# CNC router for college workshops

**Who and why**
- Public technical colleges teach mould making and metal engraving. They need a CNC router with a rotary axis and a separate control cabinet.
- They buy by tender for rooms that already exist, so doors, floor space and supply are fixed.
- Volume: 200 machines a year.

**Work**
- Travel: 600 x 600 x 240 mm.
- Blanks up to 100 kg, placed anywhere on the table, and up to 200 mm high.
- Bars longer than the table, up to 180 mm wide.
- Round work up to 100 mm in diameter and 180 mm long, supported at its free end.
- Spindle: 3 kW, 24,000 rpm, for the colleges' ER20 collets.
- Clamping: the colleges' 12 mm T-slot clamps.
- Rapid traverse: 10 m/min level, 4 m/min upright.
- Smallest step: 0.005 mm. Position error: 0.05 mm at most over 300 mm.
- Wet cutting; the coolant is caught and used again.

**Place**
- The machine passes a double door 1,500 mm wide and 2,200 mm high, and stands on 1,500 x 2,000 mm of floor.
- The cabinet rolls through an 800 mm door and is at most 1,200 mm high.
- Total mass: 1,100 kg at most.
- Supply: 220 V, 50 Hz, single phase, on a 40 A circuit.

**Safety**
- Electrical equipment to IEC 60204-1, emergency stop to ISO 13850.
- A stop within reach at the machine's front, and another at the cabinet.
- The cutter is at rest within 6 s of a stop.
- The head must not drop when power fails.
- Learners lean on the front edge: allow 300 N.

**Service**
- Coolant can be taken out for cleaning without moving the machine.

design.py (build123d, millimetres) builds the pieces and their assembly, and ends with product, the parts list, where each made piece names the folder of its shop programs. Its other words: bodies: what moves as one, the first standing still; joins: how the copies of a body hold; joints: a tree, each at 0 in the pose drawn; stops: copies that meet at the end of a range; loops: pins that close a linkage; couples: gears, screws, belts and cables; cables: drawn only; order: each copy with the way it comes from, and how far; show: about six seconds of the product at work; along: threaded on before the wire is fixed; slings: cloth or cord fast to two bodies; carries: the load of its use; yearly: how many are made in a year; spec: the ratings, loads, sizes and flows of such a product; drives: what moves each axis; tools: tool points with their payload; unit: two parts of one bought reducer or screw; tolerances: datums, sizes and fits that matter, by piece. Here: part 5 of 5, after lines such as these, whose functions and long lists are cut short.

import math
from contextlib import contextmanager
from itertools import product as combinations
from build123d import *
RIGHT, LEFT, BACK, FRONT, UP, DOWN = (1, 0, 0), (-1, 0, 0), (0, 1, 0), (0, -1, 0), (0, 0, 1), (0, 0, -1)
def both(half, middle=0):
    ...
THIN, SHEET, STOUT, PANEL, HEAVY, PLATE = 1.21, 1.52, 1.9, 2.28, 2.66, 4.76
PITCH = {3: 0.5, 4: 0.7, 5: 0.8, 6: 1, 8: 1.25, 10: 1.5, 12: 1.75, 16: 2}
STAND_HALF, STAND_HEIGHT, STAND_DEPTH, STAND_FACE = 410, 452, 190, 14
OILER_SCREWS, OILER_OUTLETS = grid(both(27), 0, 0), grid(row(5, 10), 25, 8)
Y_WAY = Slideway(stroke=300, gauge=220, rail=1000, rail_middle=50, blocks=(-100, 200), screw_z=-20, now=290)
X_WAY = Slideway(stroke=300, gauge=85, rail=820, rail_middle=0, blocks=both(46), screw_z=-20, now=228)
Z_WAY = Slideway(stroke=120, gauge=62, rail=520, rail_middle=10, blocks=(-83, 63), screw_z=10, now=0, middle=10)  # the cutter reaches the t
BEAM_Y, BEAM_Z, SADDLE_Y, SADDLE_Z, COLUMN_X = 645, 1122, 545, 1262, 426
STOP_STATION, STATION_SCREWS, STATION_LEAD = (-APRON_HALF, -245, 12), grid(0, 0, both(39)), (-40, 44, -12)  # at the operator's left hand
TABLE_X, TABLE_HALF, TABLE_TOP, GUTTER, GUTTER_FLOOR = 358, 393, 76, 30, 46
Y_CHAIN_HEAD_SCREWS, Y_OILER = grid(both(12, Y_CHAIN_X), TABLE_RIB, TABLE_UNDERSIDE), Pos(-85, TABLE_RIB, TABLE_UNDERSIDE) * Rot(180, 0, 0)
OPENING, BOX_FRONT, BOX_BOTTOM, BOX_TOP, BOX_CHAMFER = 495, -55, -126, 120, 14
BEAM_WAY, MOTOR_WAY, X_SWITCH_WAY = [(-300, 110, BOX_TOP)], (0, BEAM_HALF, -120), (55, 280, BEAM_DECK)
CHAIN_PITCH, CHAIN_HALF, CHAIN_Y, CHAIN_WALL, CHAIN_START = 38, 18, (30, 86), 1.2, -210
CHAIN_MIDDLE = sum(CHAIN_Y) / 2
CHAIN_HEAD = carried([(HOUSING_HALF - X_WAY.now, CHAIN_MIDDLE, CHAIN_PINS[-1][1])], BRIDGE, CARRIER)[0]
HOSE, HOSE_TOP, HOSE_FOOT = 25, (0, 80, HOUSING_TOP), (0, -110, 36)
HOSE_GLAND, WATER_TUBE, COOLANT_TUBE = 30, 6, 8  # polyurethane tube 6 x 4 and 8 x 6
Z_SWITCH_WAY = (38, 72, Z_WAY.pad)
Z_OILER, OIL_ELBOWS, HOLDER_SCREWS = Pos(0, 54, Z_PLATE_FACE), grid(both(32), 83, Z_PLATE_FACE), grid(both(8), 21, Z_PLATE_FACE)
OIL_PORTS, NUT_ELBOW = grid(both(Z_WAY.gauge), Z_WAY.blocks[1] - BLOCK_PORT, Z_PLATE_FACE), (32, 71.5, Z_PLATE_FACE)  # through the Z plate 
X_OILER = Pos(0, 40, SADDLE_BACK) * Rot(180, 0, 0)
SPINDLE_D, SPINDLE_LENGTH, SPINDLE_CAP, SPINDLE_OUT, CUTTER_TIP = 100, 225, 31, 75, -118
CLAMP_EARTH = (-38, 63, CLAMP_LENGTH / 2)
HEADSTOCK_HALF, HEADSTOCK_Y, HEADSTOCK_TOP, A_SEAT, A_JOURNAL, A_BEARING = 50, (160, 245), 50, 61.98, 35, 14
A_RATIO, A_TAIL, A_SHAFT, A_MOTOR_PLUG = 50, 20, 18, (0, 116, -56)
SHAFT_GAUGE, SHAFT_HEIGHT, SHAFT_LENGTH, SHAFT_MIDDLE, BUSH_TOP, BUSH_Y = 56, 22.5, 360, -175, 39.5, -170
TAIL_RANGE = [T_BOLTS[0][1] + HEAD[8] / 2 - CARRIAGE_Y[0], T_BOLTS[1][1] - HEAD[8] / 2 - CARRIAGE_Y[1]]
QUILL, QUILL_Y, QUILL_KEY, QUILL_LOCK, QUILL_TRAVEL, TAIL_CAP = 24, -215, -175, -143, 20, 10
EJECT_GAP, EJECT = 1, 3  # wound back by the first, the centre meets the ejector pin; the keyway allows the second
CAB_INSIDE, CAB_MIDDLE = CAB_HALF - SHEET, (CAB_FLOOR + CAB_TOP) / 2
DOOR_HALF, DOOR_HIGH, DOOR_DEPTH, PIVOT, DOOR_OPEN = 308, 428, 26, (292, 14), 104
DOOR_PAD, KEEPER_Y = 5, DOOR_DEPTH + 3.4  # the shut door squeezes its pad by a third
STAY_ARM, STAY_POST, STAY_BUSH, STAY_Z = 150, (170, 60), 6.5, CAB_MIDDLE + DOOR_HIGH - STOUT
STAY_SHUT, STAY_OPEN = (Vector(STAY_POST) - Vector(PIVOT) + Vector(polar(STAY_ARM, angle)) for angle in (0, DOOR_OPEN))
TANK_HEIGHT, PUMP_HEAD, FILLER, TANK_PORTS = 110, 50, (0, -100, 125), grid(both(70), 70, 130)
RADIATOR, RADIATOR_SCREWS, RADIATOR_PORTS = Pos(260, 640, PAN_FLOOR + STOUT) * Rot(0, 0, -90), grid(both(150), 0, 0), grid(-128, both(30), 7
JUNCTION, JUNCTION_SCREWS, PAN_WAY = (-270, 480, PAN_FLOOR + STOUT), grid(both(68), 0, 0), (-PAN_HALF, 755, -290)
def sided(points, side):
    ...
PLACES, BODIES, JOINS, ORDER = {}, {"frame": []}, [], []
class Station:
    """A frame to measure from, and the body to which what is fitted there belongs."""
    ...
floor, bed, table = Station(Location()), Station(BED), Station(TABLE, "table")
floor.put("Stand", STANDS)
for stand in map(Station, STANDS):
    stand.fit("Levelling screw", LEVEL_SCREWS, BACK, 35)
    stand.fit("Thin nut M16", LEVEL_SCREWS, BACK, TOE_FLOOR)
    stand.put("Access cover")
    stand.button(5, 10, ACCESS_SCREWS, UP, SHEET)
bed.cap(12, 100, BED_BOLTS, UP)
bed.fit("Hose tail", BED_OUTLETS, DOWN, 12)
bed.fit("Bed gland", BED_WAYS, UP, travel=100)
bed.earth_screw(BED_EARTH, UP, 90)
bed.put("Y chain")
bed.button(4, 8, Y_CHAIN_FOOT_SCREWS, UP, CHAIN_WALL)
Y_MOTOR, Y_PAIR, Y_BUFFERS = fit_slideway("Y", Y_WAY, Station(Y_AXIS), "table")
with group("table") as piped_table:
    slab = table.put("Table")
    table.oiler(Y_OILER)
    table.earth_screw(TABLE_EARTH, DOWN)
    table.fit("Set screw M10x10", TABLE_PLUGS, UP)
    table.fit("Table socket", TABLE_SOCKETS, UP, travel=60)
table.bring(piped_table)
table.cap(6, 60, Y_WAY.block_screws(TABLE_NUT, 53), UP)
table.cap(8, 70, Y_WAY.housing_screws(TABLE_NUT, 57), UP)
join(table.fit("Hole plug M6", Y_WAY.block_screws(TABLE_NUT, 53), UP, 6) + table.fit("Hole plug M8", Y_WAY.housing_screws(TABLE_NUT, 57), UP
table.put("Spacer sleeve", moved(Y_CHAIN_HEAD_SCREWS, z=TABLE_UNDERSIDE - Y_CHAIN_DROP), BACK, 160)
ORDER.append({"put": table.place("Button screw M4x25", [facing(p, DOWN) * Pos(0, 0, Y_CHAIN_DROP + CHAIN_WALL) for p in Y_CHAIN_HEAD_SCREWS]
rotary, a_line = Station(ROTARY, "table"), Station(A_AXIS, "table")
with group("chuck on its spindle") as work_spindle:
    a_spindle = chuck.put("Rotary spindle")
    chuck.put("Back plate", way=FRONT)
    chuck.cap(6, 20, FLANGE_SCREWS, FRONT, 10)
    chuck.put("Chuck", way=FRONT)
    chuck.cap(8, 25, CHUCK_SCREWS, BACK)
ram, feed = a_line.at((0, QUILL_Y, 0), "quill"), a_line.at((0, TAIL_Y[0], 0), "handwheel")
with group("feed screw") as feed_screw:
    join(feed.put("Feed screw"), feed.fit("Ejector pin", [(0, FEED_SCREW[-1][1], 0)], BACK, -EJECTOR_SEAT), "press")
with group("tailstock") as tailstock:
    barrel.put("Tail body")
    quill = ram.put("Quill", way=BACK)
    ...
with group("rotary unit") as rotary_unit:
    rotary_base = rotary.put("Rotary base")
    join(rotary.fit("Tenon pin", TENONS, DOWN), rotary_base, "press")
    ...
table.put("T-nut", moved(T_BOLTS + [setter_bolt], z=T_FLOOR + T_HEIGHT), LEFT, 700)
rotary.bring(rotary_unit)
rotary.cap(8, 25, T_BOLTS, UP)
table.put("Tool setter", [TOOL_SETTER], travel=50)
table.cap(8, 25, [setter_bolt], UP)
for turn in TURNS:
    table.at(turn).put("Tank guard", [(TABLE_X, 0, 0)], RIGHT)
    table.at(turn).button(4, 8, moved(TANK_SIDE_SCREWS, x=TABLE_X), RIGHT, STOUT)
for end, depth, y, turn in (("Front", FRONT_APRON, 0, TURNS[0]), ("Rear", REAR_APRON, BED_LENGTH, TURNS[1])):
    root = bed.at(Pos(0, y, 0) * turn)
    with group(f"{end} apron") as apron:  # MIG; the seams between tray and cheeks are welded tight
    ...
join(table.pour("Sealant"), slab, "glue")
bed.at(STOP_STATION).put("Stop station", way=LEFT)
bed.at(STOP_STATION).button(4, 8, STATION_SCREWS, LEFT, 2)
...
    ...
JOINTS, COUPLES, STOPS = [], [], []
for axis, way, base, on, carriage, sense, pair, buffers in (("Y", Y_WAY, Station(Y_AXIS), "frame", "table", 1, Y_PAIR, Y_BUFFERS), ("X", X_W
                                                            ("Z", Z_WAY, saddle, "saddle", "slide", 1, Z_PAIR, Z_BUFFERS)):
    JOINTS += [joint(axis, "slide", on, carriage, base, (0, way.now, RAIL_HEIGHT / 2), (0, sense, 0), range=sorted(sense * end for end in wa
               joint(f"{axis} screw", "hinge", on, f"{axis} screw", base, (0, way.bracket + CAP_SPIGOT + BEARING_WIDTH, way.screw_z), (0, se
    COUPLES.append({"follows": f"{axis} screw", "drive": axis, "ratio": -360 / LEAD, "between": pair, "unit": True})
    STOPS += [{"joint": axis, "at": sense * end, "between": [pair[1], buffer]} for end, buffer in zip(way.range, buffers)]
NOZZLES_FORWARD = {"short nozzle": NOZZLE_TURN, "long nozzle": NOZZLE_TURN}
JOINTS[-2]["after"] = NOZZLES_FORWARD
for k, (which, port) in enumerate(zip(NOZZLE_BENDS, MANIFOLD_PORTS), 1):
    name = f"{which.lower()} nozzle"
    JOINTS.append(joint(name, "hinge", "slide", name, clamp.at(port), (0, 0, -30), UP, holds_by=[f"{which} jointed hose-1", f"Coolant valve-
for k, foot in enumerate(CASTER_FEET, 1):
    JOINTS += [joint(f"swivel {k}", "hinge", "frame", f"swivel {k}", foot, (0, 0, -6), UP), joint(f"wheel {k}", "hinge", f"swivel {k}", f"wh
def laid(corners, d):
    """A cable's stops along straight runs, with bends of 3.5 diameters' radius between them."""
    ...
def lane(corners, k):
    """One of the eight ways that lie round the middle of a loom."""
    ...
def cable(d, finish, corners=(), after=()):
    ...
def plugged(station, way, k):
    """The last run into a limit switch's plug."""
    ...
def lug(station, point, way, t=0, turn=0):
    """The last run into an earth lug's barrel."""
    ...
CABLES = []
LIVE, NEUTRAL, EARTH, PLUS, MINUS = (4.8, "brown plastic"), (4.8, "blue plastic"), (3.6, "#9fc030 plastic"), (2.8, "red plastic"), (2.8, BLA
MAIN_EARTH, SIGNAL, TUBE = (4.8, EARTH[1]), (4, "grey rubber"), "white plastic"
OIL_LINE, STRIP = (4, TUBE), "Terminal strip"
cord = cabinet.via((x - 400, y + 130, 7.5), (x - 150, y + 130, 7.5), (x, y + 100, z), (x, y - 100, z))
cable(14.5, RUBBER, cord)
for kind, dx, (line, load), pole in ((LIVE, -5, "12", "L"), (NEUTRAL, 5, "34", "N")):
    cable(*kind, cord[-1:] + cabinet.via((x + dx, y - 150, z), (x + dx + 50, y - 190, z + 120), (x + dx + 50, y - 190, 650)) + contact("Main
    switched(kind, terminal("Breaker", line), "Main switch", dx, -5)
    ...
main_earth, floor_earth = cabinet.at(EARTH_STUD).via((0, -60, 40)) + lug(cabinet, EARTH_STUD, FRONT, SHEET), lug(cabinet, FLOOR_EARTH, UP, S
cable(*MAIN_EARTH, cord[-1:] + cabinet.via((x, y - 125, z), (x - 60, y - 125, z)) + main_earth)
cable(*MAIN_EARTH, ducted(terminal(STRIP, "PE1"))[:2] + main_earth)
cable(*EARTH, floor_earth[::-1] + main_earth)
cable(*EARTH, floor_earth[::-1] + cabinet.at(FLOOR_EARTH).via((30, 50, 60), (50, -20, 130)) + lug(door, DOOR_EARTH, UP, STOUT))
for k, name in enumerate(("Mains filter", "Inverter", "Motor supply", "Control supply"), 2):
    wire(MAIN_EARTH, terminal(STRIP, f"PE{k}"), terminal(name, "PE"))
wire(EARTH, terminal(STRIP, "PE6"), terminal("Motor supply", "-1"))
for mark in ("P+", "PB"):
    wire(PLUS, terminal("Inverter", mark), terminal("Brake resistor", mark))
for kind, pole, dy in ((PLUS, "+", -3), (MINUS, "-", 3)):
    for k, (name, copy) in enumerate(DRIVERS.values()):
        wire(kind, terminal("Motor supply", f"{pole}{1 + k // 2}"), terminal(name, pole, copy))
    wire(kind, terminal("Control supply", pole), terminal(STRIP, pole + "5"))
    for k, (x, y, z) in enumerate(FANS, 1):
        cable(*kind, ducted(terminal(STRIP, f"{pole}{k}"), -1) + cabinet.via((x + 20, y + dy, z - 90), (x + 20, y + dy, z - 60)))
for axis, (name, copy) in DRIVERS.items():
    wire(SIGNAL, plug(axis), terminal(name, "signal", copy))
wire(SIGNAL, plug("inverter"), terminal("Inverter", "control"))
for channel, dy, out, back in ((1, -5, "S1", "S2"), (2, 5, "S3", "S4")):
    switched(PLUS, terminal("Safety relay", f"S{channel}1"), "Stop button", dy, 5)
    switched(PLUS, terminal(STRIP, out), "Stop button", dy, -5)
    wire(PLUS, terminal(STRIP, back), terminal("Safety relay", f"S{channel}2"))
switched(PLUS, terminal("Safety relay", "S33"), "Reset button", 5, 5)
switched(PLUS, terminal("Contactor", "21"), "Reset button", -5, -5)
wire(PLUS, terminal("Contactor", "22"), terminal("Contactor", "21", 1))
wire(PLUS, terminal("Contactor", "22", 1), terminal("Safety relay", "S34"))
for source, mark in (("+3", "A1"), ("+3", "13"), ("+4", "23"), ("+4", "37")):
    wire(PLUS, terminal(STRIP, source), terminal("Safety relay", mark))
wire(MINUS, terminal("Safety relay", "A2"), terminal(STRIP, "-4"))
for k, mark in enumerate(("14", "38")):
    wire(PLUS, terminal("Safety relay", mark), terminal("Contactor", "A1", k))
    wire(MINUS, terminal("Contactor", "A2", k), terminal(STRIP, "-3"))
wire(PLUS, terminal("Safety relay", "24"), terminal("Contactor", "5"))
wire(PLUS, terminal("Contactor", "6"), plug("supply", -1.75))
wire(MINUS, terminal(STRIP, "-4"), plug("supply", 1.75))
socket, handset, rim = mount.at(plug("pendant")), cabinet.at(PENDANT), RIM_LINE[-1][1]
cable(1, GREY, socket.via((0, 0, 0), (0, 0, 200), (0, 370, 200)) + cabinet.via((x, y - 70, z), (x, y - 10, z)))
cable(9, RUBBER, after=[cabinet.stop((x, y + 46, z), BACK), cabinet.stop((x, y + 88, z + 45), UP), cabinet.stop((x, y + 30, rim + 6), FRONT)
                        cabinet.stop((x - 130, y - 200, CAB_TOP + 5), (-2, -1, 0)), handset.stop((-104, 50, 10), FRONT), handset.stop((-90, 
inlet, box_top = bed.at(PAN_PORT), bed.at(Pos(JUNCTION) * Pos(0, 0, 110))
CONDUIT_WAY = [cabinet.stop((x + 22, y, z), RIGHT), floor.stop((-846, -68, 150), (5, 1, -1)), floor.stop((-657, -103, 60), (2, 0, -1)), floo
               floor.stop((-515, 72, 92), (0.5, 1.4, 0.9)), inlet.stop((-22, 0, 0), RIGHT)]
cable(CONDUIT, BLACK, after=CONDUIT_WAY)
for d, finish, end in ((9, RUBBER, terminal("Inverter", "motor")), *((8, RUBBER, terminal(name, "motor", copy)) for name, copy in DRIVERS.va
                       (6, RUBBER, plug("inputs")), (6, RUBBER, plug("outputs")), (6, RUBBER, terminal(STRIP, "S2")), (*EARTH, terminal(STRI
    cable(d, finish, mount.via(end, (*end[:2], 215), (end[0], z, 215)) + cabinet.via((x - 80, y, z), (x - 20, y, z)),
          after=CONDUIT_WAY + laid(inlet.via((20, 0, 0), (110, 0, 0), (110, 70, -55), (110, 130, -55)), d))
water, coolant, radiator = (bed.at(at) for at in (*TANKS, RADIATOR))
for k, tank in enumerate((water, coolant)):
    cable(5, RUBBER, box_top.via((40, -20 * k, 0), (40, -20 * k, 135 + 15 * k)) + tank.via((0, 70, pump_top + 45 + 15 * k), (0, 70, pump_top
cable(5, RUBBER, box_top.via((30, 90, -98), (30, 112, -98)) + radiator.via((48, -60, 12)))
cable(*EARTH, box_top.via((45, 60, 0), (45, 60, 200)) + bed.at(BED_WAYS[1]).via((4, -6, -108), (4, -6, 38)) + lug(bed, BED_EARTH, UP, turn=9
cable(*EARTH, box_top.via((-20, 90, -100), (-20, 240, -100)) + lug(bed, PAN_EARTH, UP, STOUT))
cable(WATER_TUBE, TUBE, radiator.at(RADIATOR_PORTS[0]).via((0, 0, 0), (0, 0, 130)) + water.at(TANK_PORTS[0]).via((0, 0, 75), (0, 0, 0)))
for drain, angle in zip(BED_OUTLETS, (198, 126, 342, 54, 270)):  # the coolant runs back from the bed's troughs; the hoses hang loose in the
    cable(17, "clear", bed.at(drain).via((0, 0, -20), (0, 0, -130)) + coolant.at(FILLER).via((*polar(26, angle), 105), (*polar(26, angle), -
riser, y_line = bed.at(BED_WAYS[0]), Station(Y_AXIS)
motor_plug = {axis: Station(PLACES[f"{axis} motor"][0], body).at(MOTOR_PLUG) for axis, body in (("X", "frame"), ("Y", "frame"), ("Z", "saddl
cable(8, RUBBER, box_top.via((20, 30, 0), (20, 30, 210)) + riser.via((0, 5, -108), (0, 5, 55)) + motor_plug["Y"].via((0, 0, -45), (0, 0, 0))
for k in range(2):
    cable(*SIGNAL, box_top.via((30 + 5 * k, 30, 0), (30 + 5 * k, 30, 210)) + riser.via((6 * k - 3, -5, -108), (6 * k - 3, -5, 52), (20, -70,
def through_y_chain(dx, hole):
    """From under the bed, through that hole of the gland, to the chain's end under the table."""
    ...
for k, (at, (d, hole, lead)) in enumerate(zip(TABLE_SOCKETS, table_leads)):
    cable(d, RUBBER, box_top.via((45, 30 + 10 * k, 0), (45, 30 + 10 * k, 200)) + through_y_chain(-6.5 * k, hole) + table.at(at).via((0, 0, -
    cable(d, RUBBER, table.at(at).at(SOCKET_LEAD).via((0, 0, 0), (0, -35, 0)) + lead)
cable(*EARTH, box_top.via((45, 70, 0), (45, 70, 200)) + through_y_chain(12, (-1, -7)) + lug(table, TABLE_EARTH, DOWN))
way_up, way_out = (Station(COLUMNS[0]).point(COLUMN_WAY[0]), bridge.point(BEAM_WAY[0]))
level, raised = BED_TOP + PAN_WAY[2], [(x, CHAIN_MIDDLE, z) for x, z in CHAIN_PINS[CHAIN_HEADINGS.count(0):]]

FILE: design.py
LOOM = (box_top.via((0, 60, 0)) + floor.via((JUNCTION[0], JUNCTION[1] + 60, level), (JUNCTION[0], way_up[1], level), (*way_up[:2], level), (*way_up[:2], BEAM_Z), (*way_out[:2], BEAM_Z), (*way_out[:2], way_out[2] + 45))
        + bridge.via((CHAIN_START - 52, CHAIN_MIDDLE, BOX_TOP + CHAIN_HALF), *raised[:9]) + bridge.at(body="saddle").via(*raised[-3:]) + head.via((20, *CHAIN_HEAD[1:])))
cable(8, RUBBER, lane(LOOM, 0)[:5] + beam.at(MOTOR_WAY).via((0, -40, 0)) + motor_plug["X"].via((-12, 0, -32), (0, 0, 0)))
cable(8, RUBBER, lane(LOOM, 1) + motor_plug["Z"].via((0, 0, -100), (0, 0, 0)))
for k, signals in enumerate((lane(LOOM, 2), lane(LOOM, 2.5))):
    cable(*SIGNAL, signals[:5] + beam.at(X_SWITCH_WAY).via((0, 4 * k - 2, -40), (0, 4 * k - 2, 14)) + plugged(beam, X_WAY, k))
    cable(*SIGNAL, signals + saddle.at(Z_SWITCH_WAY).via((2 - 4 * k, 0, -45), (2 - 4 * k, 0, 12)) + plugged(saddle, Z_WAY, k))
cable(6, RUBBER, lane(LOOM, 3.5)[:4] + bed.via((-STAND_HALF - 8, 560, -170), (-STAND_HALF - 5, 100, -40)) + bed.at(STOP_STATION).at(STATION_LEAD).via((0, 120, 0), (0, 0, 0)))

# The hose from the housing to the Z slide, and what it carries
HOSE_WAY = [head.at(HOSE_TOP).stop((0, 0, 22), UP), head.stop((-28, -22, 612), (-0.4, -1, 0)), head.stop((-88, -120, 520), (-0.2, -0.3, -1)),
            head.at(body="slide").stop((-84, -135, 285), (0.2, 0, -1)), head.at(HOSE_FOOT, "slide").stop((0, 0, 22), DOWN)]
cable(HOSE, BLACK, after=HOSE_WAY)
cap_top, in_hose = SPINDLE_LENGTH + SPINDLE_CAP, [*HOSE_WAY, head.at(HOSE_FOOT, "slide").stop((0, 0, -9), DOWN)]
into_hose = head.at(HOSE_TOP).via((0, 0, -120), (0, 0, -20))
cable(9, RUBBER, LOOM + into_hose, after=[*in_hose, spindle.stop((0, 0, cap_top + 40), DOWN)])
cable(*EARTH, lane(LOOM, 3) + into_hose, after=in_hose + laid(clamp.at(CLAMP_EARTH).via((40, 0, 110)) + lug(clamp, CLAMP_EARTH, UP, turn=-90), EARTH[0]))
# 2 l/min of water lose 2.5 bar in their tubes; 4.7 l/min of coolant lose 1.1 bar, and reach the manifold with 0.5.
for k, d, source, ends in ((5, WATER_TUBE, water.at(TANK_PORTS[1]), [spindle.stop((-36, 0, cap_top + 22), DOWN)]), (6, WATER_TUBE, radiator.at(RADIATOR_PORTS[1]), [spindle.stop((36, 0, cap_top + 22), DOWN)]),
                           (7, COOLANT_TUBE, coolant.at(TANK_PORTS[0]), [spindle.stop((-58, 18, cap_top + 12), (-1, 0, -1.5)), clamp.stop((-114, 5, 60), DOWN), clamp.stop((-84, 11, 12), DOWN)])):
    cable(d, TUBE, source.via((0, 0, 0), (0, 0, 135 if k == 6 else 80)) + lane(LOOM, k)[2:] + into_hose, after=in_hose + ends)

# Oil: one line from the pump to the X and Z distributors, one to the table's; from each, five to the blocks and the nut
x_oiler, y_oiler = saddle.at(X_OILER), table.at(Y_OILER)
cable(5, RUBBER, lane(LOOM, 0)[:4] + oiler.via((-45, -300, -70), (-45, 20, -70), (-45, 20, -34)))
pump_lines = [oiler.via((x, 0, -34), (x, 0, -60), (x, -300, -60)) for x in (-30, -18)]
cable(*OIL_LINE, pump_lines[0] + oiler.via((52, -300, -36)) + lane(LOOM, 4)[4:] + x_oiler.via((60, -120, 8), (60, 0, 8), (33, 0, 8)))
cable(*OIL_LINE, x_oiler.via((-33, 0, 8), (-60, 0, 8), (-60, -240, 20)) + into_hose, after=[*in_hose, slide.stop((36, 6, 100), RIGHT), slide.stop((50, 36, 78), BACK), slide.stop((33, 54, 68), LEFT)])
cable(*OIL_LINE, pump_lines[1] + lane(LOOM, 4)[3:1:-1] + through_y_chain(7, (6.5, 0)) + y_oiler.via((0, -45, 8), (0, -16, 8)))
for side, (outer, inner) in zip(both(1), (OILER_OUTLETS[:2], OILER_OUTLETS[:2:-1])):
    cable(*OIL_LINE, after=[slide.at(Z_OILER).stop(inner, BACK), slide.stop((side * 24, 94, 80), (side, 0, 0)), slide.stop((side * 42, 60, 84), FRONT), slide.stop((side * 36, 18, 78), FRONT),
                            slide.stop((side * 50, 0, 72), (side, 0, 0)), slide.stop((side * Z_WAY.gauge, 20.5, 68), BACK)])
    cable(*OIL_LINE, after=[slide.at(Z_OILER).stop(outer, (side, 1, 0)), slide.stop((side * 25.5, 83, 68), (side, 0, 0))])
    cable(*OIL_LINE, slide.via(*sided([(32, 83, 54), (32, 83, 30), (35, 55, 30), (35, -20, 30), (46, -41, 30)], side)))
    cable(*OIL_LINE, x_oiler.via(inner) + saddle.via(*sided([(10, -8, -68), (82, -8, -68), (82, -31.5, -68)], side)))
    cable(*OIL_LINE, x_oiler.via(outer) + saddle.via(*sided([(20, -2, -68), (91, -2, -68), (91, -160, -68), (82, -180, -68), (82, -201.5, -68)], side)))
    for outlet, turn, block in ((outer, 180, 208), (inner, 140, -8)):
        cable(*OIL_LINE, y_oiler.via(outlet) + table.via((outlet[0] + Y_OILER.position.X, turn, -4), (side * Y_WAY.gauge, turn, -6), (side * Y_WAY.gauge, block, -9)))
nut_elbow = slide.at(NUT_ELBOW)
cable(*OIL_LINE, after=[slide.at(Z_OILER).stop(OILER_OUTLETS[2], BACK), slide.stop((26, 100, 72), RIGHT), nut_elbow.stop((20, 13, 9), FRONT), nut_elbow.stop((6.5, 0, 8), LEFT)])
cable(*OIL_LINE, nut_elbow.via((0, 0, -6), (0, 0, -36)) + slide.via((34, 50, 24), (29, 41, 22)))
cable(*OIL_LINE, x_oiler.via(OILER_OUTLETS[2]) + saddle.via((0, -95, -68), (-40, -95, -68), (-40, -140, -68), (-40, -140, -96)))
cable(*OIL_LINE, y_oiler.via(OILER_OUTLETS[2]) + table.via((Y_OILER.position.X, 90, -4), (0, 90, -4), (0, 90, -36)))

product = {
    "name": "Fixed-gantry CNC router 6060 with rotary axis and control cabinet",
    "yearly": 200,
    "pieces": {name: piece if "bought" in piece else {"folder": name.lower().replace(" ", "_"), **piece} for name, piece in PIECES.items()},
    "bodies": BODIES,
    "joins": JOINS,
    "joints": JOINTS + [
        joint("spindle", "hinge", "slide", "spindle", spindle, (0, 0, 0), DOWN),
        joint("A", "hinge", "table", "chuck", a_line, (0, HEADSTOCK_Y[0], 0), BACK),
        joint("A rotor", "hinge", "table", "A rotor", a_motor, (0, 50, 0), BACK),
        joint("tailstock", "slide", "table", "tailstock", rotary, (0, BUSH_Y, SHAFT_HEIGHT), BACK, range=TAIL_RANGE, holds_by=["Tail carriage-1", "Rotary base-1"]),
        joint("handwheel", "hinge", "tailstock", "handwheel", feed, (0, -TAIL_CAP / 2, 0), BACK, range=[360 * end / PITCH[10] for end in (-EJECT_GAP, QUILL_TRAVEL)]),
        joint("quill", "slide", "tailstock", "quill", ram, (0, 0, 0), BACK, range=[-EJECT_GAP, QUILL_TRAVEL], holds_by=["Thumb screw-1", "Quill-1"]),
        joint("door", "hinge", "frame", "door", cabinet, (*PIVOT, CAB_MIDDLE), UP, range=[0, DOOR_OPEN], after={"lock": 90}, holds_by="hand"),
        joint("stay", "hinge", "door", "stay", eye, (0, 0, PLATE / 2 - STAY_BUSH), UP),
        joint("lock", "hinge", "door", "cam", lock, (0, KEEPER_Y, 0), BACK, range=[0, 90], holds_by=["Lock cam-1", "Lock body-1"]),
    ],
    "loops": [{"between": ["stay", "frame"], "type": "slot", "at": cabinet.point((*STAY_POST, STAY_Z - STAY_BUSH + PLATE / 2)), "axis": UP, "along": cabinet.way(STAY_SHUT.normalized())}],
    "stops": STOPS + [{"joint": "door", "at": DOOR_OPEN, "between": ["Door stay-1", "Shoulder screw-3"]}],
    "couples": COUPLES + [
        {"follows": "A rotor", "drive": "A", "ratio": -A_RATIO, "between": A_MOTOR[1:], "unit": True},
        {"follows": "quill", "drive": "handwheel", "ratio": PITCH[10] / 360, "between": ["Quill-1", "Feed screw-1"], "left": True},
    ],
    # Thrust is torque x 2 pi x 0.9 / lead. Rated thrust is half the holding torque, which a stepper gives at cutting feeds to 50 mm/s
    # (450 W for all three). Speed is the rapid traverse, at which 1000 N are left; the loaded table needs 400 N for 800 mm/s2.
    # A: half of 1.2 N m x 50 x 0.7.
    "drives": [
        {"joint": "X", "by": X_MOTOR, "rated": 2300, "peak": 4800, "speed": 200},
        {"joint": "Y", "by": Y_MOTOR, "rated": 3400, "peak": 6700, "speed": 200},
        {"joint": "Z", "by": Z_MOTOR, "rated": 2300, "peak": 4800, "speed": 80, "brake": True},
        {"joint": "A", "by": A_MOTOR[:2], "rated": 21, "peak": 42, "speed": 120},
        {"joint": "spindle", "by": SPINDLE_UNIT[:2], "rated": 1.19, "peak": 1.7, "speed": 144000},
    ],
    "tools": [{"on": "Cutter-1", "at": spindle.point((0, 0, CUTTER_TIP)), "payload_kg": 0.2}, {"on": "Table-1", "at": table.point((0, 0, TABLE_TOP)), "payload_kg": 100}],
    "slings": [["Left bellows-1", "frame", "saddle"], ["Right bellows-1", "frame", "saddle"], ["Z bellows-1", "saddle", "slide"],
               ["Front way cover-1", "table", "frame"], ["Rear way cover-1", "table", "frame"], ["Drag chain-1", "saddle", "frame"], ["Y chain-1", "frame", "table"]],
    "cables": CABLES,
    "order": ORDER,
    "tolerances": {"together": [["Column", "Beam"], *(["Motor bracket", base] for base in ("Bed", "Beam", "Saddle"))]},
    "carries": [{"on": ["Table-1"], "newtons": 1000}],
    "show": [
        {"move": NOZZLES_FORWARD, "seconds": 0.6},
        {"move": {"Z": 128, "spindle": 360}, "seconds": 1.6},
        {"move": {"X": 228, "Y": -300, "A": 120, "spindle": 1440}, "seconds": 1.6},
        {"move": {"Z": 60, "A": 200, "spindle": 2160}, "seconds": 0.9},
        {"move": {"Y": -270, "A": 360, "spindle": 3600}, "seconds": 1.4, "steady": True},
        {"move": {"X": 90, "Z": 80, "spindle": 4320}, "seconds": 0.9},
        {"move": {"Z": -30, "spindle": 5040}, "seconds": 1.4},
        {"move": {"X": 40, "Y": -180, "spindle": 6120}, "seconds": 0.8, "steady": True},
    ],
    "spec": {"grams": 935000, "volts": 220, "watts": 4200,
             "flows": [{"of": "water", "bar": 0.5, "in": clamp.point((-84, 11, 8)), "out": Station(tip).point((0, 0, 25)), "bore": 2.5} for tip in PLACES["Nozzle tip"]]},
}
